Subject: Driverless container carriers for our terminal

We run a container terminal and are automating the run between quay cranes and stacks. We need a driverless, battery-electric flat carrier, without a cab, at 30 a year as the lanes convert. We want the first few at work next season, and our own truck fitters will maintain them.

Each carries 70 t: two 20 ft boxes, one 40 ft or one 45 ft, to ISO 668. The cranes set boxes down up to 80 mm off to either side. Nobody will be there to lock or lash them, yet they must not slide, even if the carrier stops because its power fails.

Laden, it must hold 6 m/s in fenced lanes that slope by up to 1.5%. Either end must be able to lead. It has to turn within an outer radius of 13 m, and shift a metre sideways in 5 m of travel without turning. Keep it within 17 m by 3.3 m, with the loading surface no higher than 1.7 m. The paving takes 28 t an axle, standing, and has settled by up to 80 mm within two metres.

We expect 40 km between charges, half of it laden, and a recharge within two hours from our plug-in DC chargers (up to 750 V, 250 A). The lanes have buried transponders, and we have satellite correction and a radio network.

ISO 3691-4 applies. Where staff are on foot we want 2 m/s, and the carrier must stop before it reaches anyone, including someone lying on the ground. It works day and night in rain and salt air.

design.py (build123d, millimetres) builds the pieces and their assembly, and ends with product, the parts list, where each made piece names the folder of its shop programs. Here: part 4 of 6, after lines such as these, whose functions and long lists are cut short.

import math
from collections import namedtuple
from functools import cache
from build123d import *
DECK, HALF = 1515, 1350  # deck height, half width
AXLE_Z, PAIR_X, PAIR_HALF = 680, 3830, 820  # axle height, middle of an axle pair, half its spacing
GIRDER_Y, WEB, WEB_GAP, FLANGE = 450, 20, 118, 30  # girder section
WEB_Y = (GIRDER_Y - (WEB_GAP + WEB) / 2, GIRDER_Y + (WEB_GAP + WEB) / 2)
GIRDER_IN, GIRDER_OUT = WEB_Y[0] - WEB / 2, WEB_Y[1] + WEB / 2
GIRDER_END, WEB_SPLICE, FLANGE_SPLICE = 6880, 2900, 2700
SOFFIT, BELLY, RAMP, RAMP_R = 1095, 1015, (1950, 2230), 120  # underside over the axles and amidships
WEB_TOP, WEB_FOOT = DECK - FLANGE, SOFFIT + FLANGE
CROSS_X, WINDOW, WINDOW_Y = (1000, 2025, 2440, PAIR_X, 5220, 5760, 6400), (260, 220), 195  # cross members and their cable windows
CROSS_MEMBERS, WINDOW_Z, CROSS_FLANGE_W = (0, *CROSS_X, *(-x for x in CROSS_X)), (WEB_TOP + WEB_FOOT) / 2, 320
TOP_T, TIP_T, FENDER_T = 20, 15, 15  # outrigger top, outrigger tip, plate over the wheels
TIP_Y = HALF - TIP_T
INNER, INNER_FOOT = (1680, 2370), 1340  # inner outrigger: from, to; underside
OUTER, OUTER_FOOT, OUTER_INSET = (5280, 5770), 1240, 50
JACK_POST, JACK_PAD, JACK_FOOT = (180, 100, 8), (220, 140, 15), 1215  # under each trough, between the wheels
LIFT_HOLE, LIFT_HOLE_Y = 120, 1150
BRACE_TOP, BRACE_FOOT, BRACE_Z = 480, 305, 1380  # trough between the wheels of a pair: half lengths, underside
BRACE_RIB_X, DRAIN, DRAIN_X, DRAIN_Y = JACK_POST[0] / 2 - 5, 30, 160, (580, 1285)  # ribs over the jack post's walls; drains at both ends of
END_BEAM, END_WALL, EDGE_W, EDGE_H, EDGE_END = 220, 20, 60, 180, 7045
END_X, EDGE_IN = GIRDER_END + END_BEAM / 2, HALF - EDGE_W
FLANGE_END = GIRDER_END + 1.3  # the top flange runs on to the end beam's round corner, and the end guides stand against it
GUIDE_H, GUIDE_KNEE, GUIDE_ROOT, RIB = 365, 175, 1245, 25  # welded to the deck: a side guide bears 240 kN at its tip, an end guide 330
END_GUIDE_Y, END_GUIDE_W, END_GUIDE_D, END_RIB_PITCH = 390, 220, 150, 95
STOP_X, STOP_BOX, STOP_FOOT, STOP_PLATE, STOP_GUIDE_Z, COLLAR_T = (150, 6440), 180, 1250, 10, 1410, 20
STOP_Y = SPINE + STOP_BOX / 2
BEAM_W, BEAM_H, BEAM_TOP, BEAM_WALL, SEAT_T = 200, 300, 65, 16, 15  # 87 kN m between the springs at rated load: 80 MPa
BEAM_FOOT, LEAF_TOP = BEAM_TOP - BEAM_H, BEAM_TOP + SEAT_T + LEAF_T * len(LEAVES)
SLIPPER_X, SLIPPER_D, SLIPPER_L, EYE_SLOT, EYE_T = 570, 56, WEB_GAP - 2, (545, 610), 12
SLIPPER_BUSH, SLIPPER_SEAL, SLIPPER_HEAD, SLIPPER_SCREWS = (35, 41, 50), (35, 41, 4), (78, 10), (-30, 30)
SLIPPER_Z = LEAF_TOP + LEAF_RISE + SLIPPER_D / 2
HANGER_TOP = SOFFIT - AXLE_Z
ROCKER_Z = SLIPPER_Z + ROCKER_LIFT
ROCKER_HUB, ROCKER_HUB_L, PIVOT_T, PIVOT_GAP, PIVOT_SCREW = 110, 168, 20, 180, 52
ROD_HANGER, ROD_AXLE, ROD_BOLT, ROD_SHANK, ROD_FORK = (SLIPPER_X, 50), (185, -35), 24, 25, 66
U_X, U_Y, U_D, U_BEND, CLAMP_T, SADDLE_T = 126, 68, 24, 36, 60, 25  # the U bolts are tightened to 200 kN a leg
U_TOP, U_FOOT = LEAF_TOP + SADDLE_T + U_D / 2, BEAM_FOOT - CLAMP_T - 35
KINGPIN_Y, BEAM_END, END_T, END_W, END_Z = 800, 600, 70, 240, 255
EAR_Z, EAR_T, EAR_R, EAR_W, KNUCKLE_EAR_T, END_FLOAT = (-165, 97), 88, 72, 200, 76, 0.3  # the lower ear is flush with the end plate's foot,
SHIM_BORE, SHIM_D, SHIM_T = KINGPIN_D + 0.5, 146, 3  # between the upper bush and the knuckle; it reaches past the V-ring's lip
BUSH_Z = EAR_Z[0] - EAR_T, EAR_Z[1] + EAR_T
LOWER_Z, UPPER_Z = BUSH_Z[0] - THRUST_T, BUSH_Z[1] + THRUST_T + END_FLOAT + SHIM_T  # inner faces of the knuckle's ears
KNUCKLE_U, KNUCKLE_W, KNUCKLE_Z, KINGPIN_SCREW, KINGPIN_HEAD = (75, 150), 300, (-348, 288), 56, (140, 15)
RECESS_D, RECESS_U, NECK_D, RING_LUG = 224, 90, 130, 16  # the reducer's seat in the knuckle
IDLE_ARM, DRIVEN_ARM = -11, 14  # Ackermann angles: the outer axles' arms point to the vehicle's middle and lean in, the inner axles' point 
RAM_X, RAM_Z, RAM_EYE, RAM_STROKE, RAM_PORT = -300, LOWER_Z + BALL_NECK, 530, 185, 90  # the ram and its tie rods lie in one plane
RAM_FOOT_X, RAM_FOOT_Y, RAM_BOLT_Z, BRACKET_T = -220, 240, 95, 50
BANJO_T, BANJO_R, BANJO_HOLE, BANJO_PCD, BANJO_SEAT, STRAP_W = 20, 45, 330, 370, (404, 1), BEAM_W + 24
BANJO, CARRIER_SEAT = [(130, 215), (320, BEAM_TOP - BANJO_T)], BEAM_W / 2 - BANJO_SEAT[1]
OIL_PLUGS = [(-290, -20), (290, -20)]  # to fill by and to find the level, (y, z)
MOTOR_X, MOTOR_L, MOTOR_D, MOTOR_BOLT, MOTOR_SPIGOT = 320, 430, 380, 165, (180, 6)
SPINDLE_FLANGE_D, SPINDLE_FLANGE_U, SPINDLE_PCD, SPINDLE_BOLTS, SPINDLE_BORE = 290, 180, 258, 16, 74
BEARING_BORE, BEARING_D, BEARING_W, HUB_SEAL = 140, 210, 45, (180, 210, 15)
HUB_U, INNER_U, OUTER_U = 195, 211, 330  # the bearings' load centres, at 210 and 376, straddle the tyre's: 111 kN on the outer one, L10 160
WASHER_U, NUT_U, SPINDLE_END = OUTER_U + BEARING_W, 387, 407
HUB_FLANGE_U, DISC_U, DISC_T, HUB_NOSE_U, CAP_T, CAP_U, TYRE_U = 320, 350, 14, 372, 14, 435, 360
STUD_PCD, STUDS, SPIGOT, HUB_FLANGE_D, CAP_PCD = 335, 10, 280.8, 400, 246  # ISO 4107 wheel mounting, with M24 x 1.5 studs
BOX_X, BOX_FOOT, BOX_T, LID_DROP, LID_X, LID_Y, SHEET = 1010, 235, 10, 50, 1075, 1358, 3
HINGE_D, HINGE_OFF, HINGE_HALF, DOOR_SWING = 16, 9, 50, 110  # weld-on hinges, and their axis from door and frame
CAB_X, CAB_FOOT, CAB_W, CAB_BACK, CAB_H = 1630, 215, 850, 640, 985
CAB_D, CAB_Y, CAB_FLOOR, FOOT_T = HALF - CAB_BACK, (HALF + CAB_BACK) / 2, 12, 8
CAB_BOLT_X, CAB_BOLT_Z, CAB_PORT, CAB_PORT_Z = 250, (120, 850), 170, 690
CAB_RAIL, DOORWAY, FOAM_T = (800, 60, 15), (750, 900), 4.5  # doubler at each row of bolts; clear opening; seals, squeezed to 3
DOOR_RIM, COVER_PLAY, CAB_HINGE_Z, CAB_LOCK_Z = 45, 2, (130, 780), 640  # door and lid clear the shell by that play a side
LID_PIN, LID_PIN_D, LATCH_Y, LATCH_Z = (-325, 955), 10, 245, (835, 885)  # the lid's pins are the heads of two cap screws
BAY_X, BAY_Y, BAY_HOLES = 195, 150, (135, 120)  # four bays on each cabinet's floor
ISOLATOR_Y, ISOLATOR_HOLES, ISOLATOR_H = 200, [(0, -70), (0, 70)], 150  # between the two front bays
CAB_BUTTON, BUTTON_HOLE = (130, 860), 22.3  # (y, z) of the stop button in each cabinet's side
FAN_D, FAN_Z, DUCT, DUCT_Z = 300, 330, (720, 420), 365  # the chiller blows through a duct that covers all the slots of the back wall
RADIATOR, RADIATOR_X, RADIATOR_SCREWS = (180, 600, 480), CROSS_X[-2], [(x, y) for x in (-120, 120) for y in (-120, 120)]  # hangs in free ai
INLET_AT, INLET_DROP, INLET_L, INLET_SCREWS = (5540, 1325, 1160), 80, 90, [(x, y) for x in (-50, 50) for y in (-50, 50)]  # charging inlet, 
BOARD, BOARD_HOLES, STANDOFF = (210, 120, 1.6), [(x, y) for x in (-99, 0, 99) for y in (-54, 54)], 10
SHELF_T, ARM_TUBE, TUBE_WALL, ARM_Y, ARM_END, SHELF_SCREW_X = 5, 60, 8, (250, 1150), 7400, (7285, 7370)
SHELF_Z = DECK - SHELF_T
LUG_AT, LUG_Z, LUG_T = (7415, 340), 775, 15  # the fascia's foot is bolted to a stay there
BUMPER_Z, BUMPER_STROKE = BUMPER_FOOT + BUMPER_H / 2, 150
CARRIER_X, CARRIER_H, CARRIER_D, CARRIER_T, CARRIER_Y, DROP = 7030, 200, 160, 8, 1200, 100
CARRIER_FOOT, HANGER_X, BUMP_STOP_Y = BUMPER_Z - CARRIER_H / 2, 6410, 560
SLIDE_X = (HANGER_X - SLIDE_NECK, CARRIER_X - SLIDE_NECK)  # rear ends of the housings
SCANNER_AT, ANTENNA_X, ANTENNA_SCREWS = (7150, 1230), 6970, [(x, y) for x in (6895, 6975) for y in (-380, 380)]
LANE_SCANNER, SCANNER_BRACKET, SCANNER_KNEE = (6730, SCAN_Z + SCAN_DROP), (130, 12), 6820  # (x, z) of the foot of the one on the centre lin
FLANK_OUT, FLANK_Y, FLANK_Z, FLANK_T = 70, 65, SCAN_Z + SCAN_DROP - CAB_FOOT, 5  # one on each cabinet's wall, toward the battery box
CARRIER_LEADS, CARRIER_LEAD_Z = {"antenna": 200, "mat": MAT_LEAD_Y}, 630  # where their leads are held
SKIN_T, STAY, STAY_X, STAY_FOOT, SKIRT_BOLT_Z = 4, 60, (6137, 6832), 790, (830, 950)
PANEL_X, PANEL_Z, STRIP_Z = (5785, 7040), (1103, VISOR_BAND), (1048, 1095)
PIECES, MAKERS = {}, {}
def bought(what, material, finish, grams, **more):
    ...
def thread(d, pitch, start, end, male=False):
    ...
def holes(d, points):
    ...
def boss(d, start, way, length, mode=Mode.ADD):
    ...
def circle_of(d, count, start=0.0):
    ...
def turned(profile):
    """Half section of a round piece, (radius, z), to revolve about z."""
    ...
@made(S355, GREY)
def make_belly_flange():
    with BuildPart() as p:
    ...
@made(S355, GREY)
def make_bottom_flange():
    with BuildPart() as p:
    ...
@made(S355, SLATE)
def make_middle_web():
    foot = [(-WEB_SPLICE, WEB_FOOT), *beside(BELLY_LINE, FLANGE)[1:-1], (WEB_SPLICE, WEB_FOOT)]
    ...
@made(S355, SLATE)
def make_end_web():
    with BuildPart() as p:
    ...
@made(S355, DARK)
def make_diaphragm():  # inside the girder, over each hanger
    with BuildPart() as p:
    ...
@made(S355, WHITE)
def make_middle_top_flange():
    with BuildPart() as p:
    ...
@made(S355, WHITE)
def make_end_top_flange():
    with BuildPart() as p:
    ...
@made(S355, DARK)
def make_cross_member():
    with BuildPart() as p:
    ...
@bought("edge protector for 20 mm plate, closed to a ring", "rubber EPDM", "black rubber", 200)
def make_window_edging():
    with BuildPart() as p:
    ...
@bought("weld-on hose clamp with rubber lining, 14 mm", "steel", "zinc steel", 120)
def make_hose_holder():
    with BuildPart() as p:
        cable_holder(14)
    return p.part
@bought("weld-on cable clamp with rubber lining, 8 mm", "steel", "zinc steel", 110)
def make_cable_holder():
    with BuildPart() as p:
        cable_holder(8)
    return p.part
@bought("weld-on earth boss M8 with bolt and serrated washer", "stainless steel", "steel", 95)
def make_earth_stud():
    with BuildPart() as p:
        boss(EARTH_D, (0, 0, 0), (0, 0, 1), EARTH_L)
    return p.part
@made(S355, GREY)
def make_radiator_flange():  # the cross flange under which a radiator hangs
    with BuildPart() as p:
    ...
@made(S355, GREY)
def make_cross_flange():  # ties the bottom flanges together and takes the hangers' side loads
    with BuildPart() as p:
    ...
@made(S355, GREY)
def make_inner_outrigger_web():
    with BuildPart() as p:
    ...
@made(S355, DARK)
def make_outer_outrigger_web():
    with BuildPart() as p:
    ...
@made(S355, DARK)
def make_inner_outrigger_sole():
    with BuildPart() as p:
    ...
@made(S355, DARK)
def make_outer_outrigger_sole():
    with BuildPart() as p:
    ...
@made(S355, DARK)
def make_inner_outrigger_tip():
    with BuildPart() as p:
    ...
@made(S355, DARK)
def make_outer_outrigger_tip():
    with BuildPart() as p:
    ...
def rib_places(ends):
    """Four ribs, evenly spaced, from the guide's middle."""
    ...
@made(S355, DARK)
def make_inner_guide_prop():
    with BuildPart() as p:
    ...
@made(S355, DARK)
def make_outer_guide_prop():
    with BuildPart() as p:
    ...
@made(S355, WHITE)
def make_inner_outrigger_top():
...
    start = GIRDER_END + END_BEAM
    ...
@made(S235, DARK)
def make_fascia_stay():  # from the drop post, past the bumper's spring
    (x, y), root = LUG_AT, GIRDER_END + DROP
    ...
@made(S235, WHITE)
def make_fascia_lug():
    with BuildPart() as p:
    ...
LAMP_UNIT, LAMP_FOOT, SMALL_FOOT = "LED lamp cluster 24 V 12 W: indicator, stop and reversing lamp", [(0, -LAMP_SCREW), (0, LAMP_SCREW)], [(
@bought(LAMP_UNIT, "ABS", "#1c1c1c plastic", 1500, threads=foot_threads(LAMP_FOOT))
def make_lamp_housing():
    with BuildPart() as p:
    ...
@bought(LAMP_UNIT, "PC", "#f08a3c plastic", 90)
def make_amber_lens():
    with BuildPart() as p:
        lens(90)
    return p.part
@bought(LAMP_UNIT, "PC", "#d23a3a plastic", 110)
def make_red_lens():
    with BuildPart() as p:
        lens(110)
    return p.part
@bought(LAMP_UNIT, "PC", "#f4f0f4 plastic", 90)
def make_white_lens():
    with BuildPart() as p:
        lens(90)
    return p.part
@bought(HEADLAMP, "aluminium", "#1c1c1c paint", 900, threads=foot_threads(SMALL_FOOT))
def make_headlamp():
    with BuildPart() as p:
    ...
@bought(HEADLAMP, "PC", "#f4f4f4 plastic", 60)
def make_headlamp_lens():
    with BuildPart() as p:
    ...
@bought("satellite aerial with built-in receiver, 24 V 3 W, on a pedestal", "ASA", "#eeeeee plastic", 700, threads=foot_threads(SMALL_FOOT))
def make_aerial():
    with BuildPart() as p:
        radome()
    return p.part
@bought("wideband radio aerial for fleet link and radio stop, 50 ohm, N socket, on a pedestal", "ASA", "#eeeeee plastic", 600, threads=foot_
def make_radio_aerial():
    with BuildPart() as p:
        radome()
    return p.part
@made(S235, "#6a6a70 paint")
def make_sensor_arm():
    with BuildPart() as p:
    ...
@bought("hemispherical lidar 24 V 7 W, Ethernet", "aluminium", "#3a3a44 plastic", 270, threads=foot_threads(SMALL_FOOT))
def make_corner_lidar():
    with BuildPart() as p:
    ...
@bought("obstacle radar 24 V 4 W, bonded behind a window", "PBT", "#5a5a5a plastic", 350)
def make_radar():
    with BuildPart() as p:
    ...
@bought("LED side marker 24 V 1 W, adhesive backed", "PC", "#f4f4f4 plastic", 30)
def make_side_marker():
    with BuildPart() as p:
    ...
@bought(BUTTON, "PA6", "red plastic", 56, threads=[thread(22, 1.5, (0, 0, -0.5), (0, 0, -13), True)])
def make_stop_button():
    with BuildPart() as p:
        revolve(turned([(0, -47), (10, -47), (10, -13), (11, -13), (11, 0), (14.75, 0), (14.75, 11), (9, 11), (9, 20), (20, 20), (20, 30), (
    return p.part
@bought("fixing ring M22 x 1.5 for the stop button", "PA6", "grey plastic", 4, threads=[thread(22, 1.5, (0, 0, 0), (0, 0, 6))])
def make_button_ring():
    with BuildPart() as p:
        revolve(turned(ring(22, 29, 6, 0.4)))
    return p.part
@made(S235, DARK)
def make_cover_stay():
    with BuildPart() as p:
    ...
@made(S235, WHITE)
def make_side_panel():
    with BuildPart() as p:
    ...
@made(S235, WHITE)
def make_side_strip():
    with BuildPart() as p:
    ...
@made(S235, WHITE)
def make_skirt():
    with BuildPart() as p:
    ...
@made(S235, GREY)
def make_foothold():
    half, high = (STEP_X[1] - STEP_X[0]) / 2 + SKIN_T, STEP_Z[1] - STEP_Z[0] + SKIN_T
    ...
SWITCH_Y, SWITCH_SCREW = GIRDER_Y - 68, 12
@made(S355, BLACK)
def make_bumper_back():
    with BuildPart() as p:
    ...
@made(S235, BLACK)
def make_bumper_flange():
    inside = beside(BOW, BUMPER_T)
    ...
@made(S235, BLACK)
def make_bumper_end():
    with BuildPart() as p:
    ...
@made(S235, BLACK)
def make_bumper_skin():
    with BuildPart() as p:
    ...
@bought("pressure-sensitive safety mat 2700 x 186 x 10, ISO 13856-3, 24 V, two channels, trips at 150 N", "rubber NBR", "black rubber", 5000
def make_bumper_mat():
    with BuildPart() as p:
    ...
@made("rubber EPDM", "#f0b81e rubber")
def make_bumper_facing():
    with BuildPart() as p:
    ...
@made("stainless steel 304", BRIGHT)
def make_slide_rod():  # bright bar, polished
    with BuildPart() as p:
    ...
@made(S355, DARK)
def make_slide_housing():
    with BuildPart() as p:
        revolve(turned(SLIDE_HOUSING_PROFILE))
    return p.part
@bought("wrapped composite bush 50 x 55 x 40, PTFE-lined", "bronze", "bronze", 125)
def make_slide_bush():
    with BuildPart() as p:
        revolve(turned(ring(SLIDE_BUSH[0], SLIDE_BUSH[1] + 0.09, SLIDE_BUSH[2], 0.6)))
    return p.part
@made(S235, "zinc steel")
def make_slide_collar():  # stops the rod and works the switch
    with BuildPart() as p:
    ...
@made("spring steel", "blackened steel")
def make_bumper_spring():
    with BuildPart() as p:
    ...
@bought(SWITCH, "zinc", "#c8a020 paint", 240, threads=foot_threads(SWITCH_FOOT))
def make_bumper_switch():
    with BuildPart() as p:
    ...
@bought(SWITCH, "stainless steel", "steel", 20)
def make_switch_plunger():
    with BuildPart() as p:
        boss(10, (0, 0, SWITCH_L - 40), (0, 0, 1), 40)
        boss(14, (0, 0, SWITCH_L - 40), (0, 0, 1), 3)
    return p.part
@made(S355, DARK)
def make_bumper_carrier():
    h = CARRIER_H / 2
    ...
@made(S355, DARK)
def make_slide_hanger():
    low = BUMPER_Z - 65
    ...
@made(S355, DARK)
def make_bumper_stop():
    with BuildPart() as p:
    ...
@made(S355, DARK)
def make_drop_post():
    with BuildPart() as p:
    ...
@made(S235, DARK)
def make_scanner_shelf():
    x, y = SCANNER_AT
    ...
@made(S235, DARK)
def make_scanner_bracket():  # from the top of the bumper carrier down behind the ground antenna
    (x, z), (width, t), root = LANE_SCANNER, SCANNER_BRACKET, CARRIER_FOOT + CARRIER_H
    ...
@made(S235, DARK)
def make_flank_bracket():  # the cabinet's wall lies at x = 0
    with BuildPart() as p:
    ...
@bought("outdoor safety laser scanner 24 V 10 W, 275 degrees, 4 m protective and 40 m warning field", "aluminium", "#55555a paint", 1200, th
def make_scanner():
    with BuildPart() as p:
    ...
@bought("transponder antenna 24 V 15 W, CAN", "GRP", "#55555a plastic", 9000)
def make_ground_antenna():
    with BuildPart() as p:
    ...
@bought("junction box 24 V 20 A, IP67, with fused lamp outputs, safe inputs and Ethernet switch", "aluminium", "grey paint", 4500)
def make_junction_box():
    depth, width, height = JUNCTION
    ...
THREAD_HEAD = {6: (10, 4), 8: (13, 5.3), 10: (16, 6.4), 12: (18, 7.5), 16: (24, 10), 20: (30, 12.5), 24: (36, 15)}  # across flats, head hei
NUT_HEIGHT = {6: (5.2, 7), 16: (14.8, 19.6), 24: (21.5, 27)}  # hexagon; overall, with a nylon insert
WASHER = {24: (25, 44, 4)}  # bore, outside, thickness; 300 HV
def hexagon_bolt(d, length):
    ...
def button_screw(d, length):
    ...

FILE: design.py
def cap_screw(d, length):
    with BuildPart() as p:
        boss(LID_PIN_D, (0, 0, 0), (0, 0, 1), d)
        boss(d, (0, 0, 0), (0, 0, -1), length)
    return p.part


def countersunk_screw(d, length):
    with BuildPart() as p:
        revolve(turned([(0, -length), (d / 2, -length), (d / 2, -0.62 * d), (1.12 * d, 0), (0, 0)]))
    return p.part


def hexagon_nut(d):
    with BuildPart() as p:
        with BuildSketch():
            RegularPolygon(THREAD_HEAD[d][0] / 2, 6, major_radius=False)
            Circle(d / 2, mode=Mode.SUBTRACT)
        extrude(amount=NUT_HEIGHT[d][0])
    return p.part


def lock_nut(d):
    (hexagon, high), r = NUT_HEIGHT[d], THREAD_HEAD[d][0] / 2
    with BuildPart() as p:
        add(hexagon_nut(d))
        revolve(turned([(d / 2, hexagon), (0.94 * r, hexagon), (0.94 * r, (hexagon + high) / 2), (0.8 * r, high), (d / 2, high)]))
    return p.part


@bought("full-height lock nut ISO 7040 M24, class 10", "steel", "zinc steel", 125, threads=[thread(U_D, 3, (0, 0, 0), (0, 0, NUT_HEIGHT[U_D][0]))])
def make_suspension_nut():  # on the U bolts and the torque rods' fitted bolts
    return lock_nut(U_D)


def washer(d):
    inside, outside, thick = WASHER[d]
    with BuildPart() as p:
        with BuildSketch():
            Circle(outside / 2)
            holes(inside, [(0, 0)])
        extrude(amount=thick)
    return p.part


def clinch_nut(d):
    with BuildPart() as p:
        revolve(turned([(d / 2, -0.9), (CLINCH_HOLE / 2, -0.9), (CLINCH_HOLE / 2, 0), (5.5, 0), (5.5, 4), (d / 2, 4)]))
    return p.part


def threaded_rod(d, length):
    with BuildPart() as p:
        boss(d, (0, 0, 0), (0, 0, -1), length)
    return p.part


FASTENERS = {"Bolt": ("ISO4017", hexagon_bolt), "Screw": ("ISO7380", button_screw), "Cap screw": ("ISO4762", cap_screw), "Countersunk screw": ("ISO10642", countersunk_screw),
             "Nut": ("ISO4032", hexagon_nut), "Lock nut": ("ISO7040", lock_nut), "Washer": ("ISO7089", washer), "Clinch nut": ("CLINCH", clinch_nut), "Stem": ("ROD", threaded_rod)}

def fastener(kind, *size):
    """Lists a standard part and gives its name."""
    code = "M" + "x".join(map(str, size))
    name, (standard, make) = f"{kind} {code}", FASTENERS[kind]
    PIECES.setdefault(name, {"bought": f"{standard} {code}", "finish": "zinc steel"})
    MAKERS.setdefault(name, cache(lambda: make(*size)))
    return name


# ======== Layout. A site is one end, corner, axle or wheel: what is placed on it is described once, on the +x end and the +y side.
Site = namedtuple("Site", "at hand n side pair")
PLACES, BOXES, BODY, JOINS, STEPS, GROUPS, OPEN = {}, {}, {}, [], [], [], []
UP, DOWN, OUT, IN, FORE, AFT = (0, 0, 1), (0, 0, -1), (0, 1, 0), (0, -1, 0), (1, 0, 0), (-1, 0, 0)


def site(at, n, hand=1):
    return Site(at, hand, n, "left" if (at * Pos(0, hand, 0)).position.Y > at.position.Y else "right", (n + 1) // 2)


def either_hand(sites):
    return [site(s.at, s.n, hand) for s in sites for hand in (1, -1)]


def point(s, x, y, z):
    return [round(v, 3) for v in (s.at * Pos(x, s.hand * y, z)).position]


def direction(s, way):
    return [round(a - b, 3) for a, b in zip(point(s, *way), point(s, 0, 0, 0))]


def facing(way, x, y, z, turn=0):
    """A place whose z points that way, and whose x is the site's x where it can be."""
    return Plane((x, y, z), (0, 0, 1) if abs(way[0]) == 1 else (1, 0, 0), way).location * Rot(0, 0, turn)


@cache
def extent(name):
    box = MAKERS[name]().bounding_box()
    off = [round(abs(v), 2) for v in MAKERS[name]().center(CenterOf.MASS) - box.center()]
    return box, min((1, 0, 2), key=lambda k: off[k])


def other_hand(spot, name):
    """The same place on the other side: the piece is turned over about its own plane of symmetry."""
    (box, k), plane = extent(name), Plane(spot)
    middle = Vector(*(2 * v * (i == k) for i, v in enumerate(box.center())))
    origin, x, z = (Vector(v.X, -v.Y, v.Z) for v in (plane.from_local_coords(middle), plane.x_dir, plane.z_dir))
    return Plane(origin, -x if k == 0 else x, -z if k == 2 else z).location


def put(name, spots, sites, way=None, travel=300, body="frame", together=False, below=0, **joins):
    """Places copies, as the next step of assembly. They come from that way, or along their own z, and before that from so far below; weld=, press= ... name the pieces that they are joined to where they meet.
    Gives each copy as a site, for what is placed on it."""
    box, placed = extent(name)[0], []
    for s in sites:
        steps = {}
        for spot in spots if isinstance(spots, list) else [spots]:
            at = s.at * (spot if s.hand > 0 else other_hand(spot, name))
            PLACES.setdefault(name, []).append(at)
            placed.append(s._replace(at=at, hand=1))
            copy = f"{name}-{len(PLACES[name])}"
            corners = [tuple((at * Pos(x, y, z)).position) for x in (box.min.X, box.max.X) for y in (box.min.Y, box.max.Y) for z in (box.min.Z, box.max.Z)]
            BOXES[copy], BODY[copy] = [(min(c), max(c)) for c in zip(*corners)], body.format(**s._asdict())
            for kind, others in joins.items():
                JOINS.extend([copy, other, kind] for each in others.split(", ") for other in meeting(copy, each) if BODY[other] == BODY[copy])
            steps.setdefault(tuple(direction(s, way or tuple(Plane(spot).z_dir))), []).append(copy)
        for from_, copies in steps.items():
            if together:
                next(step for t, step in reversed(STEPS) if t[1:] == s[1:] or t.n == s.n and together == "axle")["put"] += copies
            else:
                STEPS.append((s, {"put": copies, **({"path": [[travel * v for v in from_], [0, 0, -below]]} if below else {"from": list(from_), "travel": travel})}))
    return placed


def copies_of(name):
    return [f"{name}-{k + 1}" for k in range(len(PLACES.get(name, ())))]


def meeting(copy, name):
    """The copies of that piece that meet this copy along more than a corner."""
    laps = {other: sorted(min(a[1], b[1]) - max(a[0], b[0]) for a, b in zip(BOXES[copy], BOXES[other])) for other in copies_of(name) if other != copy}
    return [other for other, lap in laps.items() if lap[0] > -0.6 and lap[1] > 0.5]


def on(name, s, x=0, y=0, z=0):
    """The copy of a piece that lies nearest to a point of the site."""
    return min(copies_of(name), key=lambda c: math.dist([sum(b) / 2 for b in BOXES[c]], point(s, x, y, z)))


def aside():
    """What follows is built aside, up to done()."""
    OPEN.append(len(STEPS))


def done(group):
    start, groups = OPEN.pop(), {}
    for s, step in STEPS[start:]:
        groups.setdefault(group.format(**s._asdict()), []).append(step)
    GROUPS.extend({"group": name, "steps": steps} for name, steps in groups.items())
    del STEPS[start:]


def fit(group, sites, way, travel):
    STEPS.extend((s, {"put": ["@" + group.format(**s._asdict())], "from": direction(s, way), "travel": travel}) for s in sites)


HALF_TURN = Rot(0, 0, 180)
MIDDLE = [site(Location(), 0)]
ENDS = [site(HALF_TURN, 1), site(Location(), 2)]
SIDES, CORNERS = either_hand(MIDDLE), either_hand(ENDS)
AXLES = [site(Pos(end * PAIR_X + side * PAIR_HALF, 0, AXLE_Z) * Rot(0, 0, 90 - 90 * side), 2 + end + (side > 0)) for end in (-1, 1) for side in (-1, 1)]
DRIVEN, IDLE = AXLES[1:3], AXLES[::3]
WHEELS, DRIVEN_WHEELS, IDLE_WHEELS = either_hand(AXLES), either_hand(DRIVEN), either_hand(IDLE)
SENSED = [s for s in WHEELS if s.side == "left"]
ROCKERS = either_hand([site(e.at * Pos(PAIR_X, 0, AXLE_Z + ROCKER_Z), e.n) for e in ENDS])
STOPS = either_hand([site(Pos(x, 0, 0), k + 1) for k, x in enumerate(sorted(s * x for x in STOP_X for s in (-1, 1)))])
CABINETS = [site(e.at * Pos(x, CAB_Y, CAB_FOOT), 2 * e.n + (x > 0) - 1) for e in ENDS for x in (-CAB_X, CAB_X)]
DRIVE_CABINET, CONTROL_CABINET, COOLING_CABINET, OIL_CABINET = CABINETS
SLIPPERS = ((SLIPPER_X, "hanger", "frame"), (-SLIPPER_X, "rocker", "rocker {pair} {side}"))  # the ends of a leaf spring, and what carries their pins
ARMS = ((IDLE_WHEELS, IDLE_ARM, "Steering arm", "Tie rod"), (DRIVEN_WHEELS, DRIVEN_ARM, "Driven steering arm", "Long tie rod"))
INLET = facing(OUT, *INLET_AT, 180)
BRAKE_HOSE_X, SENSOR_LEAD_X, HOLDER_Y = 60, (-20, -65), 550  # from an axle: where its hoses and its leads are held under the girders
CAB_EARTH, BRACKET_EARTH = (130, -CAB_D / 2, 620), (CAB_BOLT_X - FLANGE / 2, -CAB_D / 2 - 17, 480)
BOX_EARTH, FRAME_EARTH = (BOX_X, 250, 880), (CROSS_X[0] + WEB / 2, 250, 1160)
INLET_EARTH, MOTOR_EARTH = (INLET_AT[0] - 100, 1050, OUTER_FOOT), (PAIR_X - PAIR_HALF - CROSS_X[1] - WEB / 2, MOTOR_PLUGS["earth"][1], FRAME_EARTH[2] - AXLE_Z)
BOX_DOORS = ("Left", "Middle", "Right")


def weld_frame():
    aside()
    put("Belly flange", Pos(0, GIRDER_Y, 0), SIDES, UP)
    put("Bottom flange", Pos(FLANGE_SPLICE, GIRDER_Y, SOFFIT), CORNERS, UP, weld="Belly flange")
    for y in WEB_Y:
        put("Middle web", Pos(0, y, 0), SIDES, UP, 600, weld="Belly flange, Bottom flange, Diaphragm")
        put("End web", Pos(WEB_SPLICE, y, WEB_FOOT), CORNERS, UP, 600, weld="Bottom flange, Middle web, Diaphragm")
        if y < GIRDER_Y:
            put("Diaphragm", [Pos(PAIR_X + k * (PAIR_HALF + SLIPPER_X), GIRDER_Y, WINDOW_Z) for k in (-1, 0, 1)], CORNERS, OUT, weld="Middle web, End web")
    put("Middle top flange", Pos(0, 0, WEB_TOP), SIDES, UP, weld="Middle web")
    put("End top flange", Pos(0, 0, WEB_TOP), CORNERS, UP, weld="Middle web, End web, Middle top flange")
    for y in WEB_Y:
        put("Hanger cheek", Pos(0, y, 0), WHEELS, DOWN, weld="Belly flange, Bottom flange")
    put("Pivot cheek", [Pos(0, GIRDER_Y + k * (PIVOT_GAP + PIVOT_T) / 2, 0) for k in (-1, 1)], ROCKERS, DOWN, weld="Bottom flange")
    done("{side} girder")
    fit("{side} girder", SIDES[:1], OUT, 500)
    put("Cross member", [Pos(x, 0, WINDOW_Z) for x in CROSS_MEMBERS], MIDDLE, IN, 900, weld="Middle web, End web")
    fit("{side} girder", SIDES[1:], OUT, 500)
    put("Cross flange", [Pos(x, 0, SOFFIT) for x in CROSS_X if RAMP[1] < x != RADIATOR_X], ENDS, DOWN, weld="Cross member, Belly flange, Bottom flange")
    put("Radiator flange", Pos(RADIATOR_X, 0, SOFFIT), ENDS, DOWN, weld="Cross member, Bottom flange")
    beam, tubes, girder = Pos(END_X, 0, DECK - END_BEAM / 2), "End beam, End bulkhead, Outer end beam", "End web, End top flange"
    aside()
    put("End beam", beam, ENDS, UP, weld=girder)
    put("End bulkhead", beam * Pos(0, END_GUIDE_Y), CORNERS, OUT, weld="End beam, " + girder)
    put("Outer end beam", beam * Pos(0, EDGE_IN), CORNERS, OUT, weld="End bulkhead, " + girder)
    done("end beam {n}")
    fit("end beam {n}", ENDS, FORE, 300)  # a flare-bevel weld fills the groove between each top flange and the beam's corner, up to the toes of the guide's ribs
    put("Inner outrigger sole", Pos(sum(INNER) / 2, (GIRDER_OUT + TIP_Y) / 2, INNER_FOOT), CORNERS, OUT, weld="Middle web")
    put("Inner outrigger web", [Pos(INNER[0] + WEB / 2), Pos(INNER[1] - WEB / 2)], CORNERS, OUT, 900, weld="Middle web, Inner outrigger sole")
    put("Inner outrigger tip", Pos(INNER[0], HALF - TIP_T / 2, INNER_FOOT), CORNERS, OUT, weld="Inner outrigger web, Inner outrigger sole")
    put("Inner guide prop", [Pos(sum(INNER) / 2 + x) for x in rib_places(INNER)[1:3]], CORNERS, UP, weld="Inner outrigger sole, Inner outrigger tip")
    put("Inner outrigger top", Pos(0, 0, DECK - TOP_T), CORNERS, UP, weld="Inner outrigger web, Inner outrigger tip, Inner guide prop, Middle top flange")
    put("Outer outrigger sole", Pos((sum(OUTER) + OUTER_INSET) / 2, (GIRDER_OUT + TIP_Y) / 2, OUTER_FOOT), CORNERS, OUT, weld="End web")
    put("Outer outrigger web", [Pos(OUTER[0] + OUTER_INSET + WEB / 2), Pos(OUTER[1] - WEB / 2)], CORNERS, OUT, 900, weld="End web, Outer outrigger sole")
    put("Outer outrigger tip", Pos(OUTER[0], HALF - TIP_T / 2, OUTER_FOOT), CORNERS, OUT, weld="Outer outrigger web, Outer outrigger sole")
    put("Outer guide prop", [Pos(sum(OUTER) / 2 + x) for x in rib_places(OUTER)[1:3]], CORNERS, UP, weld="Outer outrigger sole, Outer outrigger tip")
    put("Outer outrigger top", Pos(0, 0, DECK - TOP_T), CORNERS, UP, weld="Outer outrigger web, Outer outrigger tip, Outer guide prop, End top flange")
    put("Gusset", [Pos(INNER[1], HALF - TIP_T / 2, DECK - TOP_T), Pos(OUTER[0], HALF - TIP_T / 2, DECK - TOP_T) * HALF_TURN], CORNERS, OUT,
        weld="Inner outrigger tip, Outer outrigger tip, Inner outrigger top, Outer outrigger top")
    put("Brace trough", Pos(PAIR_X, GIRDER_OUT, BRACE_Z), CORNERS, OUT, 900, weld="End web")
    put("Brace rib", [Pos(PAIR_X + x) for x in (-BRACE_RIB_X, BRACE_RIB_X)], CORNERS, OUT, 900, weld="Brace trough, End web")
    put("Brace knee", Pos(PAIR_X), CORNERS, OUT, 900, weld="Brace trough, End web, Bottom flange")
    put("Brace tip", Pos(PAIR_X, HALF - TIP_T / 2, BRACE_Z), CORNERS, OUT, weld="Brace trough, Brace rib")
    put("Jack post", Pos(PAIR_X, LIFT_HOLE_Y, JACK_FOOT), CORNERS, DOWN, weld="Brace trough, Brace knee")
    put("Jack pad", Pos(PAIR_X, LIFT_HOLE_Y, JACK_FOOT), CORNERS, DOWN, weld="Jack post")
    put("Fender", Pos(PAIR_X, 0, DECK - FENDER_T), CORNERS, UP, weld="Middle top flange, End top flange, Inner outrigger top, Outer outrigger top, Brace trough, Brace tip")
    for kind, ends in (("Inner", INNER), ("Outer", OUTER)):
        put(f"{kind} guide back", Pos(sum(ends) / 2, HALF - TIP_T / 2, DECK), CORNERS, UP, weld=f"{kind} outrigger top")
        put("Guide rib", [Pos(sum(ends) / 2 + x, GUIDE_ROOT, DECK) for x in rib_places(ends)], CORNERS, UP, 400, weld=f"{kind} outrigger top, {kind} guide back")
    put("End guide back", Pos(FLANGE_END + END_GUIDE_D - TIP_T, END_GUIDE_Y, DECK), CORNERS, UP, weld=tubes)
    put("End guide rib", [Pos(FLANGE_END, END_GUIDE_Y + k * END_RIB_PITCH, DECK) for k in (-1, 0, 1)], CORNERS, UP, 400, weld=tubes + ", End top flange, End guide back")
    put("Edge beam", Pos(OUTER[1], HALF - EDGE_W / 2, DECK - EDGE_H / 2), CORNERS, OUT, weld="Outer outrigger web, Outer end beam")
    put("Cover stay", [Pos(x, HALF - SKIN_T - STAY / 2, STAY_FOOT) for x in STAY_X], CORNERS, DOWN, weld="Edge beam")
    put("Side panel", Pos(PANEL_X[0], HALF - SKIN_T / 2, PANEL_Z[0]), CORNERS, OUT, weld="Cover stay")
    put("Side strip", Pos(PANEL_X[0], HALF - SKIN_T / 2, STRIP_Z[0]), CORNERS, OUT, weld="Cover stay")
    put("Fascia arm", [Pos(GIRDER_END + END_BEAM, y, SHELF_Z - ARM_TUBE / 2) for y in ARM_Y], CORNERS, FORE, weld=tubes)
    put("Drop post", Pos(GIRDER_END + DROP / 2, GIRDER_Y, CARRIER_FOOT + CARRIER_H), CORNERS, DOWN, weld=tubes + ", Bottom flange")
    put("Bumper carrier", Pos(CARRIER_X, 0, BUMPER_Z), ENDS, DOWN, weld="Drop post")
    put("Slide hanger", Pos(HANGER_X), CORNERS, DOWN, weld="Bottom flange")
    for x in SLIDE_X:  # lined up on a mandrel
        put("Slide housing", facing(FORE, x, GIRDER_Y, BUMPER_Z), CORNERS, FORE, weld="Slide hanger, Bumper carrier")
    put("Bumper stop", Pos(CARRIER_X, BUMP_STOP_Y, BUMPER_Z), CORNERS, FORE, weld="Bumper carrier")
    put("Fascia stay", Pos(0, 0, LUG_Z - LUG_T), CORNERS, FORE, weld="Drop post")
    put("Scanner shelf", Pos(*SCANNER_AT, CARRIER_FOOT - CARRIER_T), CORNERS, DOWN, weld="Bumper carrier")
    put("Scanner bracket", Pos(), ENDS, AFT, 200, weld="Bumper carrier")
    put("Inlet bracket", INLET, MIDDLE, DOWN, weld="Outer outrigger sole")
    put("Cabinet bracket", [Pos(CAB_X + x) for x in (-CAB_BOLT_X, CAB_BOLT_X)], CORNERS, OUT, weld="Middle web, Belly flange")
    put("Stop floor", Pos(0, STOP_Y, STOP_FOOT), STOPS, OUT, weld="Middle web, End web")
    put("Stop housing", Pos(0, STOP_Y, STOP_FOOT + STOP_PLATE), STOPS, UP, weld="Stop floor")
    put("Stop collar", Pos(0, STOP_Y, STOP_GUIDE_Z), STOPS, UP, weld="Stop housing")
    put("Stop neck", Pos(0, STOP_Y, STOP_GUIDE_Z + COLLAR_T), STOPS, UP, weld="Stop collar, Middle top flange, End top flange")
    put("Stop collar", Pos(0, STOP_Y, DECK - COLLAR_T), STOPS, UP, weld="Stop neck, Middle top flange, End top flange")
    put("Hose holder", facing(DOWN, BRAKE_HOSE_X, HOLDER_Y, HANGER_TOP), WHEELS, travel=60, weld="Bottom flange")
    put("Cable holder", [facing(DOWN, x, HOLDER_Y, HANGER_TOP) for x in SENSOR_LEAD_X], SENSED, travel=60, weld="Bottom flange")
    put("Cable holder", facing(AFT, HANGER_X - WEB, SWITCH_Y, BUMPER_Z + 60, 90), CORNERS, travel=60, weld="Slide hanger")
    put("Cable holder", [facing(FORE, CARRIER_X, y, CARRIER_LEAD_Z, 90) for y in CARRIER_LEADS.values()], ENDS, travel=60, weld="Bumper carrier")
    put("Cable holder", facing(AFT, SCANNER_KNEE - SCANNER_BRACKET[1], 0, BUMPER_Z, 90), ENDS, travel=60, weld="Scanner bracket")
    put("Earth stud", facing(AFT, *BRACKET_EARTH), CABINETS, travel=40, weld="Cabinet bracket")
    put("Earth stud", facing(FORE, *FRAME_EARTH), MIDDLE, travel=40, weld="Cross member")
    put("Earth stud", facing(AFT, *MOTOR_EARTH), DRIVEN, travel=40, weld="Cross member")
    put("Earth stud", facing(DOWN, *INLET_EARTH), MIDDLE, travel=40, weld="Outer outrigger sole")
    put("Window edging", [Pos(x, WINDOW_Y, WINDOW_Z) for x in CROSS_MEMBERS], SIDES, FORE, 40, snap="Cross member")


def fit_suspension():
    rocker = "rocker {n} {side}"
    aside()
    hubs = put("Rocker hub", facing(OUT, 0, GIRDER_Y - ROCKER_HUB_L / 2, 0), ROCKERS, OUT, body=rocker)
    for y, way in zip(WEB_Y, (IN, OUT)):
        put("Rocker cheek", Pos(0, y, 0), ROCKERS, way, body=rocker, weld="Rocker hub")
    put("Pivot bush", [facing(way, 0, GIRDER_Y + way[1] * ROCKER_HUB_L / 2, 0) for way in (IN, OUT)], ROCKERS, body=rocker, press="Rocker hub")
    put("Pivot seal", [facing(way, 0, GIRDER_Y + way[1] * ROCKER_HUB_L / 2, 0) for way in (IN, OUT)], ROCKERS, travel=30, body=rocker, press="Pivot bush")
    put("Grease nipple", facing(OUT, 0, NIPPLE_FLAT, ROCKER_HUB_L / 2), hubs, travel=30, body=rocker)
    done(rocker)
    fit(rocker, ROCKERS, DOWN, 500)
    face = GIRDER_Y + PIVOT_GAP / 2 + PIVOT_T
    put("Rocker pin", facing(OUT, 0, face, 0, 90), ROCKERS)
    put(fastener("Bolt", 10, 25), [facing(OUT, x, face + 12, 0) for x in (-PIVOT_SCREW, PIVOT_SCREW)], ROCKERS, travel=80)


def along_axle(u, way=OUT, turn=0, x=0, z=0):
    return facing(way, x, KINGPIN_Y + u, z, turn)


def build_axles():
    axle, knuckle, wheel, shaft = "axle {n}", "knuckle {n} {side}", "wheel {n} {side}", "half shaft {n} {side}"
    face, plate = BEAM_W / 2, BEAM_END + END_T
    aside()
    put("Axle tube", Pos(0, 0, BEAM_TOP - BEAM_H / 2), IDLE, UP, body=axle)
    put("Banjo sole", Pos(0, 0, BEAM_FOOT), DRIVEN, UP, body=axle)
    put("Banjo face", [Rot(0, 0, turn) * Pos(face) for turn in (0, 180)], DRIVEN, UP, 500, axle, weld="Banjo sole")
    put("Banjo baffle", Pos(0, BANJO[1][0], 0), DRIVEN_WHEELS, UP, 500, axle, weld="Banjo sole, Banjo face")
    put("Banjo strap", Pos(), DRIVEN, UP, body=axle, weld="Banjo face")
    put("Axle end plate", Pos(0, BEAM_END + END_T / 2, 0), WHEELS, OUT, body=axle, weld="Axle tube, Banjo sole, Banjo face, Banjo strap")
    ears = put("Axle ear", [facing(DOWN, 0, KINGPIN_Y, EAR_Z[0], 180), facing(UP, 0, KINGPIN_Y, EAR_Z[1])], WHEELS, OUT, body=axle, weld="Axle end plate")
    put("Ram bracket", Pos(0, RAM_FOOT_Y, 0), WHEELS, AFT, body=axle, weld="Axle tube, Banjo face")
    ribs = [Pos(0, GIRDER_Y + k * (ROD_FORK + WEB) / 2, 0) for k in (-1, 1)]
    put("Rod lug", ribs, WHEELS, FORE, body=axle, weld="Axle tube, Banjo face")
    put("Seat rib", [at * HALF_TURN for at in ribs], WHEELS, AFT, body=axle, weld="Axle tube, Banjo face")
    put("Spring seat", Pos(0, GIRDER_Y, BEAM_TOP), WHEELS, UP, body=axle, weld="Axle tube, Banjo strap, Rod lug, Seat rib")
    put("Kingpin bush", [facing(way, 0, KINGPIN_Y, z) for way, z in zip((DOWN, UP), BUSH_Z)], WHEELS, travel=100, body=axle, press="Axle ear")
    put("Kingpin seal", Pos(0, 0, EAR_T), ears, travel=30, body=axle, press="Kingpin bush")
    put("Kingpin cap", Pos(), ears, DOWN, 30, axle, press="Axle ear")
    put("Grease nipple", EAR_NIPPLE.location, ears, travel=30, body=axle)
    put("Shaft bearing", facing(OUT, 0, plate - NEEDLE_SEAT, 0), DRIVEN_WHEELS, body=axle, press="Axle end plate")
    for name, sites in (("Shaft seal", DRIVEN_WHEELS), ("Axle cap", IDLE_WHEELS)):
        put(name, facing(IN, 0, plate, 0), sites, OUT, body=axle, press="Axle end plate")
    put("Oil plug", [facing(DOWN, 0, 0, BEAM_FOOT), *(facing(way, way[0] * face, y, z) for way in (FORE, AFT) for y, z in OIL_PLUGS)], DRIVEN, travel=30, body=axle)
    put("Breather", Pos(0, 0, BANJO[0][1] + BANJO_T), DRIVEN, travel=30, body=axle)

    nose_on = Plane((0, 0, 0), (0, 1, 0), (1, 0, 0)).location  # differential and motor; carrier, cover, ring gears, spindles and hub caps lie on flange sealant
    put("Gear carrier", nose_on, DRIVEN, FORE, 400, axle)
    put("Crown wheel", facing(OUT, 0, 0, 0), DRIVEN, body="crown {n}", together="axle")
    put("Pinion", nose_on, DRIVEN, body="rotor {n}", together="axle")
    put("Side gear", facing(OUT, 0, 0, 0), DRIVEN_WHEELS, body=shaft, together="axle")
    put(fastener("Bolt", 12, 35), [facing(FORE, CARRIER_SEAT + 20, y, z) for y, z in circle_of(BANJO_PCD, 8, 22.5)], DRIVEN, travel=60, body=axle)
    put("Motor stator", nose_on * Pos(0, 0, MOTOR_X), DRIVEN, FORE, 200, axle)
    put("Motor rotor", nose_on * Pos(0, 0, MOTOR_X), DRIVEN, body="rotor {n}", together=True)
    put(fastener("Bolt", 16, 45), [facing(FORE, MOTOR_X + 22, y, z) for y, z in MOTOR_BOLTS], DRIVEN, travel=70, body=axle)
    put("Speed encoder", nose_on * Pos(0, 0, MOTOR_X + MOTOR_L), DRIVEN, travel=60, body=axle)
    put(fastener("Screw", 6, 16), [facing(FORE, MOTOR_X + MOTOR_L + 6, y, 0) for y in ENCODER_SCREWS], DRIVEN, travel=40, body=axle)
    put("Banjo cover", facing(FORE, -CARRIER_SEAT - BOWL[-1][1], 0, 0), DRIVEN, AFT, body=axle)
    put(fastener("Bolt", 12, 20), [facing(AFT, -CARRIER_SEAT - BOWL_T, y, z) for y, z in circle_of(BANJO_PCD, 8, 22.5)], DRIVEN, travel=40, body=axle)

    aside()
    put("Knuckle plate", along_axle(0), WHEELS, body=knuckle)
    put("Knuckle ear", Pos(0, KINGPIN_Y, UPPER_Z), WHEELS, IN, body=knuckle, weld="Knuckle plate")
    for sites, _, arm, _ in ARMS:
        put(arm, Pos(0, KINGPIN_Y, LOWER_Z - KNUCKLE_EAR_T), sites, IN, body=knuckle, weld="Knuckle plate")
    put("Kingpin shim", Pos(0, KINGPIN_Y, UPPER_Z - SHIM_T), WHEELS, DOWN, 30, knuckle)  # chosen once fork and axle are finished and measured; grease keeps it in the ear's spot face
    done(knuckle)
    fit(knuckle, WHEELS, OUT, 450)
    for way, z in ((UP, UPPER_Z + KNUCKLE_EAR_T), (DOWN, LOWER_Z - KNUCKLE_EAR_T)):
        put("Kingpin", facing(way, 0, KINGPIN_Y, z), WHEELS, travel=200, body=knuckle)
        put(fastener("Bolt", 12, 35), [facing(way, x, KINGPIN_Y, z + way[2] * KINGPIN_HEAD[1]) for x, _ in KINGPIN_SCREWS], WHEELS, travel=60, body=knuckle)
    put("Sensor magnet", Pos(0, KINGPIN_Y, KINGPIN_TOP), SENSED, travel=50, body=knuckle)
    aside()
    put("Sensor bracket", Pos(0, KINGPIN_Y, END_Z), SENSED, UP, body=axle)
    put("Angle sensor", Pos(0, KINGPIN_Y, SENSOR_Z) * Rot(0, 0, 180), SENSED, DOWN, body=axle)
    put(fastener("Screw", 6, 12), [Pos(x, KINGPIN_Y, SENSOR_Z + 4) for x in (-SENSOR_SCREW_X, SENSOR_SCREW_X)], SENSED, travel=30, body=axle)
    done("sensor {n}")
    fit("sensor {n}", SENSED, UP, 200)
    put(fastener("Screw", 8, 16), [Pos(x, BEAM_END + END_T / 2, END_Z + 4) for x in (-SENSOR_SCREW_X, SENSOR_SCREW_X)], SENSED, travel=40, body=axle)
    put("Half shaft", along_axle(0), DRIVEN_WHEELS, OUT, 1000, shaft)  # the whole reducer goes in through the knuckle
    put("Joint boot", along_axle(0), DRIVEN_WHEELS, body=shaft, together=True, press="Half shaft")
    for name, u, body in (("Sun shaft", 0, "sun {n} {side}"), ("Ring gear", 0, knuckle), ("Sun bearing", SUN_BEARING_U, knuckle), ("Sun seal", NECK_U, knuckle), ("Planet carrier", 0, wheel)):
        put(name, along_axle(u), DRIVEN_WHEELS, body=body, together=True)
    put("Spindle cap", along_axle(RECESS_U, IN), IDLE_WHEELS, OUT, body=knuckle, press="Knuckle plate")
    put("Spindle", along_axle(0), WHEELS, body=knuckle)
    put(fastener("Bolt", 16, 55), [along_axle(SPINDLE_FLANGE_U, x=x, z=z) for x, z in SPINDLE_HOLES], WHEELS, body=knuckle)
    put("Brake", along_axle(0), WHEELS, travel=400, body=knuckle)
    put(fastener("Bolt", 20, 40), [along_axle(KNUCKLE_U[1] + 12, x=x, z=z) for x, z in BRAKE_BOLTS], WHEELS, body=knuckle)

    aside()
    put("Hub", along_axle(0), WHEELS, body=wheel)
    for spot in (along_axle(INNER_U + BEARING_W, IN), along_axle(OUTER_U)):
        put("Bearing cup", spot, WHEELS, travel=200, body=wheel, press="Hub")
        put("Bearing cone", spot, WHEELS, body=knuckle, together=True)
    put("Hub seal", along_axle(HUB_U), WHEELS, IN, 100, wheel, press="Hub")
    put("Brake drum", along_axle(0), WHEELS, IN, body=wheel)
    put("Wheel stud", [along_axle(DRUM_WEB_U, x=x, z=z) for x, z in circle_of(STUD_PCD, STUDS)], WHEELS, IN, body=wheel, press="Hub")
    done("hub {n} {side}")
    fit("hub {n} {side}", WHEELS, OUT, 400)
    put("Keyed washer", along_axle(WASHER_U), WHEELS, travel=200, body=knuckle)
    put("Spindle nut", along_axle(NUT_U), WHEELS, travel=200, body=knuckle)
    put("Output shaft", along_axle(0), DRIVEN_WHEELS, body=wheel)
    put("Hub cap", along_axle(0), IDLE_WHEELS, travel=200, body=wheel)
    put(fastener("Bolt", 16, 40), [along_axle(HUB_NOSE_U + CAP_T, x=x, z=z) for x, z in CAP_BOLTS], WHEELS, travel=120, body=wheel)

    put("Ram barrel", Pos(RAM_X, 0, RAM_Z), AXLES, UP, 750, axle)
    put("Ram rod", Pos(RAM_X, 0, RAM_Z), AXLES, body="ram {n}", together=True)
    for sites, lean, _, tie in ARMS:
        (x, u), line = ball_at(lean), tie_line(lean)
        put(tie, Pos(RAM_X, RAM_EYE, RAM_Z) * Rot(0, 0, math.degrees(math.atan2(line.Y, line.X))), sites, body="tie rod {n} {side}", together="axle")
        put("Ball stud", facing(DOWN, x, KINGPIN_Y + u, RAM_Z), sites, body=knuckle, together="axle")
        put("Stud nut", facing(DOWN, x, KINGPIN_Y + u, LOWER_Z - KNUCKLE_EAR_T), sites, travel=60, body=knuckle)
    put(fastener("Bolt", 16, 45), [facing(AFT, RAM_FOOT_X - 25, RAM_FOOT_Y, RAM_Z + z) for z in (-RAM_BOLT_Z, RAM_BOLT_Z)], WHEELS, travel=70, body=axle)

    put("Leaf spring", Pos(0, GIRDER_Y, LEAF_TOP), WHEELS, UP, body=axle)
    put("Saddle", Pos(0, GIRDER_Y, LEAF_TOP), WHEELS, UP, body=axle)
    put("U bolt", [Pos(x, GIRDER_Y, U_TOP) for x in (-U_X, U_X)], WHEELS, UP, 650, axle)
    put("Clamp plate", Pos(0, GIRDER_Y, BEAM_FOOT - CLAMP_T), WHEELS, DOWN, 150, axle)
    put("Suspension nut", [facing(DOWN, x, GIRDER_Y + y, BEAM_FOOT - CLAMP_T) for x in (-U_X, U_X) for y in (-U_Y, U_Y)], WHEELS, travel=60, body=axle)
    for x, end, _ in SLIPPERS:
        roller = end + " slipper {n} {side}"
        aside()
        put("Slipper", facing(OUT, x, GIRDER_Y - SLIPPER_L / 2, SLIPPER_Z), WHEELS, body=roller)
        for name, deep in (("Slipper bush", 1 + SLIPPER_SEAL[2] + SLIPPER_BUSH[2]), ("Slipper seal", 1 + SLIPPER_SEAL[2])):
            put(name, [facing(way, x, GIRDER_Y + way[1] * (SLIPPER_L / 2 - deep), SLIPPER_Z) for way in (IN, OUT)], WHEELS, travel=80, body=roller, press="Slipper")
        done(roller)
        fit(roller, WHEELS, OUT, 150)
    done(axle)
    fit(axle, AXLES, DOWN, 800)

    for x, _, body in SLIPPERS:
        put("Slipper pin", facing(OUT, x, GIRDER_OUT, SLIPPER_Z), WHEELS, travel=220, body=body)
        put("Grease nipple", facing(OUT, x, GIRDER_OUT + SLIPPER_HEAD[1], SLIPPER_Z), WHEELS, travel=30, body=body)
        put(fastener("Bolt", 8, 25), [facing(OUT, x + dx, GIRDER_OUT + SLIPPER_HEAD[1], SLIPPER_Z) for dx in SLIPPER_SCREWS], WHEELS, travel=60, body=body)
    rise = math.atan2(ROD_HANGER[1] - ROD_AXLE[1], ROD_HANGER[0] - ROD_AXLE[0])
    put("Torque rod", Pos(ROD_AXLE[0], GIRDER_Y, ROD_AXLE[1]) * Rot(0, -math.degrees(rise), 0), WHEELS, FORE, 700, "torque rod {n} {side}")
    for bolt, (x, z), fork, washer_t, body in (("Long fitted bolt", ROD_HANGER, WEB_GAP, 0, "frame"), ("Short fitted bolt", ROD_AXLE, ROD_FORK, WASHER[ROD_BOLT][2], axle)):
        put(bolt, facing(OUT, x, GIRDER_Y + fork / 2 + WEB, z), WHEELS, travel=fork + 90, body=body, below=500)
        if washer_t:  # keeps the nut off the end of the thread
            put(fastener("Washer", ROD_BOLT), facing(IN, x, GIRDER_Y - fork / 2 - WEB, z), WHEELS, travel=60, body=body)
        put("Suspension nut", facing(IN, x, GIRDER_Y - fork / 2 - WEB - washer_t, z), WHEELS, travel=60, body=body)


def fit_wheels():
    put("Rim", along_axle(TYRE_U), WHEELS, travel=500, body="wheel {n} {side}")
    put("Tyre", along_axle(TYRE_U), WHEELS, body="wheel {n} {side}", together=True)
    put("Wheel nut", [along_axle(DISC_U + DISC_T, x=x, z=z) for x, z in circle_of(STUD_PCD, STUDS)], WHEELS, travel=250, body="wheel {n} {side}")


BAYS = {  # cabinet, then x and y of the unit's middle; x = 0 takes two bays, except for the isolator, which stands between two
    "Inverter": [(DRIVE_CABINET, -BAY_X, -BAY_Y), (DRIVE_CABINET, BAY_X, -BAY_Y)], "Distribution unit": [(DRIVE_CABINET, 0, BAY_Y)],  # the service disconnect is right behind the door
    "Converter": [(CONTROL_CABINET, -BAY_X, -BAY_Y)], "Buffer battery": [(CONTROL_CABINET, BAY_X, -BAY_Y)],
    "Navigation computer": [(CONTROL_CABINET, -BAY_X, BAY_Y)], "Board tray": [(CONTROL_CABINET, BAY_X, BAY_Y)], "Battery isolator": [(CONTROL_CABINET, 0, ISOLATOR_Y)],
    "Chiller": [(COOLING_CABINET, 0, -BAY_Y)], "Safety controller": [(COOLING_CABINET, -BAY_X, BAY_Y)], "Radio": [(COOLING_CABINET, BAY_X, BAY_Y)],
    "Power unit": [(OIL_CABINET, 0, -BAY_Y)], "Valve block": [(OIL_CABINET, BAY_X, BAY_Y)], "Accumulator": [(OIL_CABINET, -BAY_X, BAY_Y)]}


def fit_lock(door, at, tongue, sites):
    """From inside, once the door hangs on its pins."""
    put("Door lock", at, sites, travel=100, body=door)
    put(tongue, at, sites, body=door + " lock", together=True)
    put(fastener("Screw", 5, 8), [at * facing(DOWN, x, y, -SHEET) for x, y in LOCK_FOOT], sites, travel=30, body=door)


def hang(door, sites, way):
    STEPS.extend((s, {"put": ["@" + door.format(**s._asdict())], "path": [[0, 0, HINGE_HALF - 5], [300 * v for v in direction(s, way)]]}) for s in sites)

def flank(s):
    """The foot of a cabinet's scanner bracket; its x points toward the battery box."""
    way = 1 if s.n % 2 else -1
    return Pos(way * CAB_SIDE, FLANK_Y, FLANK_Z) * Rot(0, 0, 90 - 90 * way)


def fit_cabinets():
    shells, back = "Cabinet shell, Vented shell", SHEET - CAB_D / 2
    aside()
    put("Cabinet shell", Pos(), CABINETS[:2], UP)
    put("Vented shell", Pos(), CABINETS[2:], UP)
    for way in (FORE, AFT):
        put(fastener("Clinch nut", 6), [facing(way, way[0] * (SHEET - CAB_SIDE), y, z) for y, z in CAB_NUTS], CABINETS, travel=30, press=shells)
    put("Cabinet floor", Pos(), CABINETS, DOWN, weld=shells)
    put("Cabinet rail", [Pos(0, back, z) for z in CAB_BOLT_Z], CABINETS, OUT, 800, weld=shells)
    put("Chiller duct", facing(OUT, 0, DUCT_FACE, DUCT_Z), [COOLING_CABINET], OUT, 800, weld=shells)
    put("Door frame", Pos(0, CAB_FRONT, 0), CABINETS, OUT, weld=shells + ", Cabinet floor")
    put("Earth stud", facing(IN, *CAB_EARTH), CABINETS, travel=40, weld=shells)
    hinges = [Pos(*CAB_HINGE, z) for z in CAB_HINGE_Z]
    put("Hinge pin", hinges, CABINETS, AFT, 40, weld=shells)
    flanks = [s._replace(at=s.at * flank(s)) for s in CABINETS]
    put("Flank bracket", Pos(), flanks, FORE, 60, weld=shells)
    put("Scanner", facing(DOWN, FLANK_OUT, 0, 0, 90), flanks, travel=60)
    put(fastener("Screw", 6, 16), [Pos(FLANK_OUT, y, FLANK_T) for y, _ in SMALL_FOOT], flanks, travel=40)
    put("Stop button", facing(AFT, -CAB_SIDE, *CAB_BUTTON), CABINETS, travel=100)
    put("Button ring", facing(FORE, SHEET - CAB_SIDE, *CAB_BUTTON), CABINETS, travel=80)
    put("Duct seal", facing(OUT, 0, DUCT_FACE, FAN_Z), [COOLING_CABINET], travel=30, glue="Chiller duct")
    put(fastener("Cap screw", 6, 10), [facing(way, way[0] * CAB_SIDE, *LID_PIN) for way in (FORE, AFT)], CABINETS, travel=30)
    put("Cabinet grommet", facing(OUT, 0, -CAB_D / 2, CAB_PORT_Z), CABINETS, IN, 50, snap=shells)
    done("cabinet {n}")
    fit("cabinet {n}", CABINETS, OUT, 800)
    put(fastener("Bolt", 12, 35), [facing(OUT, x, back + CAB_RAIL[2], z) for x, z in CAB_BOLTS], CABINETS, travel=800)
    for name, bays in BAYS.items():
        for s, x, y in bays:
            put(name, Pos(x, y, CAB_FLOOR), [s], OUT, 800)
            put(fastener("Bolt", 10, 20), [Pos(x + a, y + b, CAB_FLOOR + FOOT_T) for a, b in (ISOLATOR_HOLES if y == ISOLATOR_Y else bay_holes(x == 0))], [s], travel=40)
    put("Brake limiter", Pos(BAY_X, BAY_Y, CAB_FLOOR), [OIL_CABINET], OUT, 200)
    put(fastener("Bolt", 8, 50), [facing(OUT, BAY_X + x, BAY_Y + LIMITER_Y + LIMITER_T, CAB_FLOOR + z) for x, z in LIMITER_SCREWS], [OIL_CABINET], travel=80)
    tray = Pos(BAY_X, BAY_Y, CAB_FLOOR + FOOT_T)
    put("Standoff", [tray * Pos(x, y) for x, y in BOARD_HOLES], [CONTROL_CABINET], travel=40)
    put("Control board", tray * Pos(0, 0, STANDOFF), [CONTROL_CABINET], travel=60)
    put(fastener("Screw", 3, 6), [tray * Pos(x, y, STANDOFF + BOARD[2]) for x, y in BOARD_HOLES], [CONTROL_CABINET], travel=30)
    door, doors = "door {n}", "Cabinet door, Vented door"
    aside()
    put("Cabinet door", Pos(), CABINETS[:2], OUT, body=door)
    put("Vented door", Pos(), CABINETS[2:], OUT, body=door)
    put("Hinge socket", hinges, CABINETS, IN, 60, door, weld=doors)
    put("Door seal", Pos(0, CAB_D / 2 - SHEET, 0), CABINETS, IN, body=door, glue=doors)
    done(door)
    hang(door, CABINETS, OUT)
    fit_lock(door, facing(IN, CAB_LOCK_X, CAB_D / 2 - SHEET, CAB_LOCK_Z), "Cranked tongue", CABINETS)
    aside()
    put("Cabinet lid", Pos(0, 0, CAB_H), CABINETS, UP)
    put("Lid seal", Pos(0, 0, CAB_H - SHEET), CABINETS, DOWN, glue="Cabinet lid")
    done("lid {n}")
    fit("lid {n}", CABINETS, OUT, 800)
    for way in (FORE, AFT):
        put("Lid latch", Pos(way[0] * CAB_SIDE, LATCH_Y, LATCH_Z[0]) * Rot(0, 0, 90 - 90 * way[0]), CABINETS, way, 60)
        put(fastener("Screw", 6, 12), [facing(way, way[0] * (CAB_SIDE + 4), LATCH_Y, z) for z in LATCH_Z], CABINETS, travel=30)
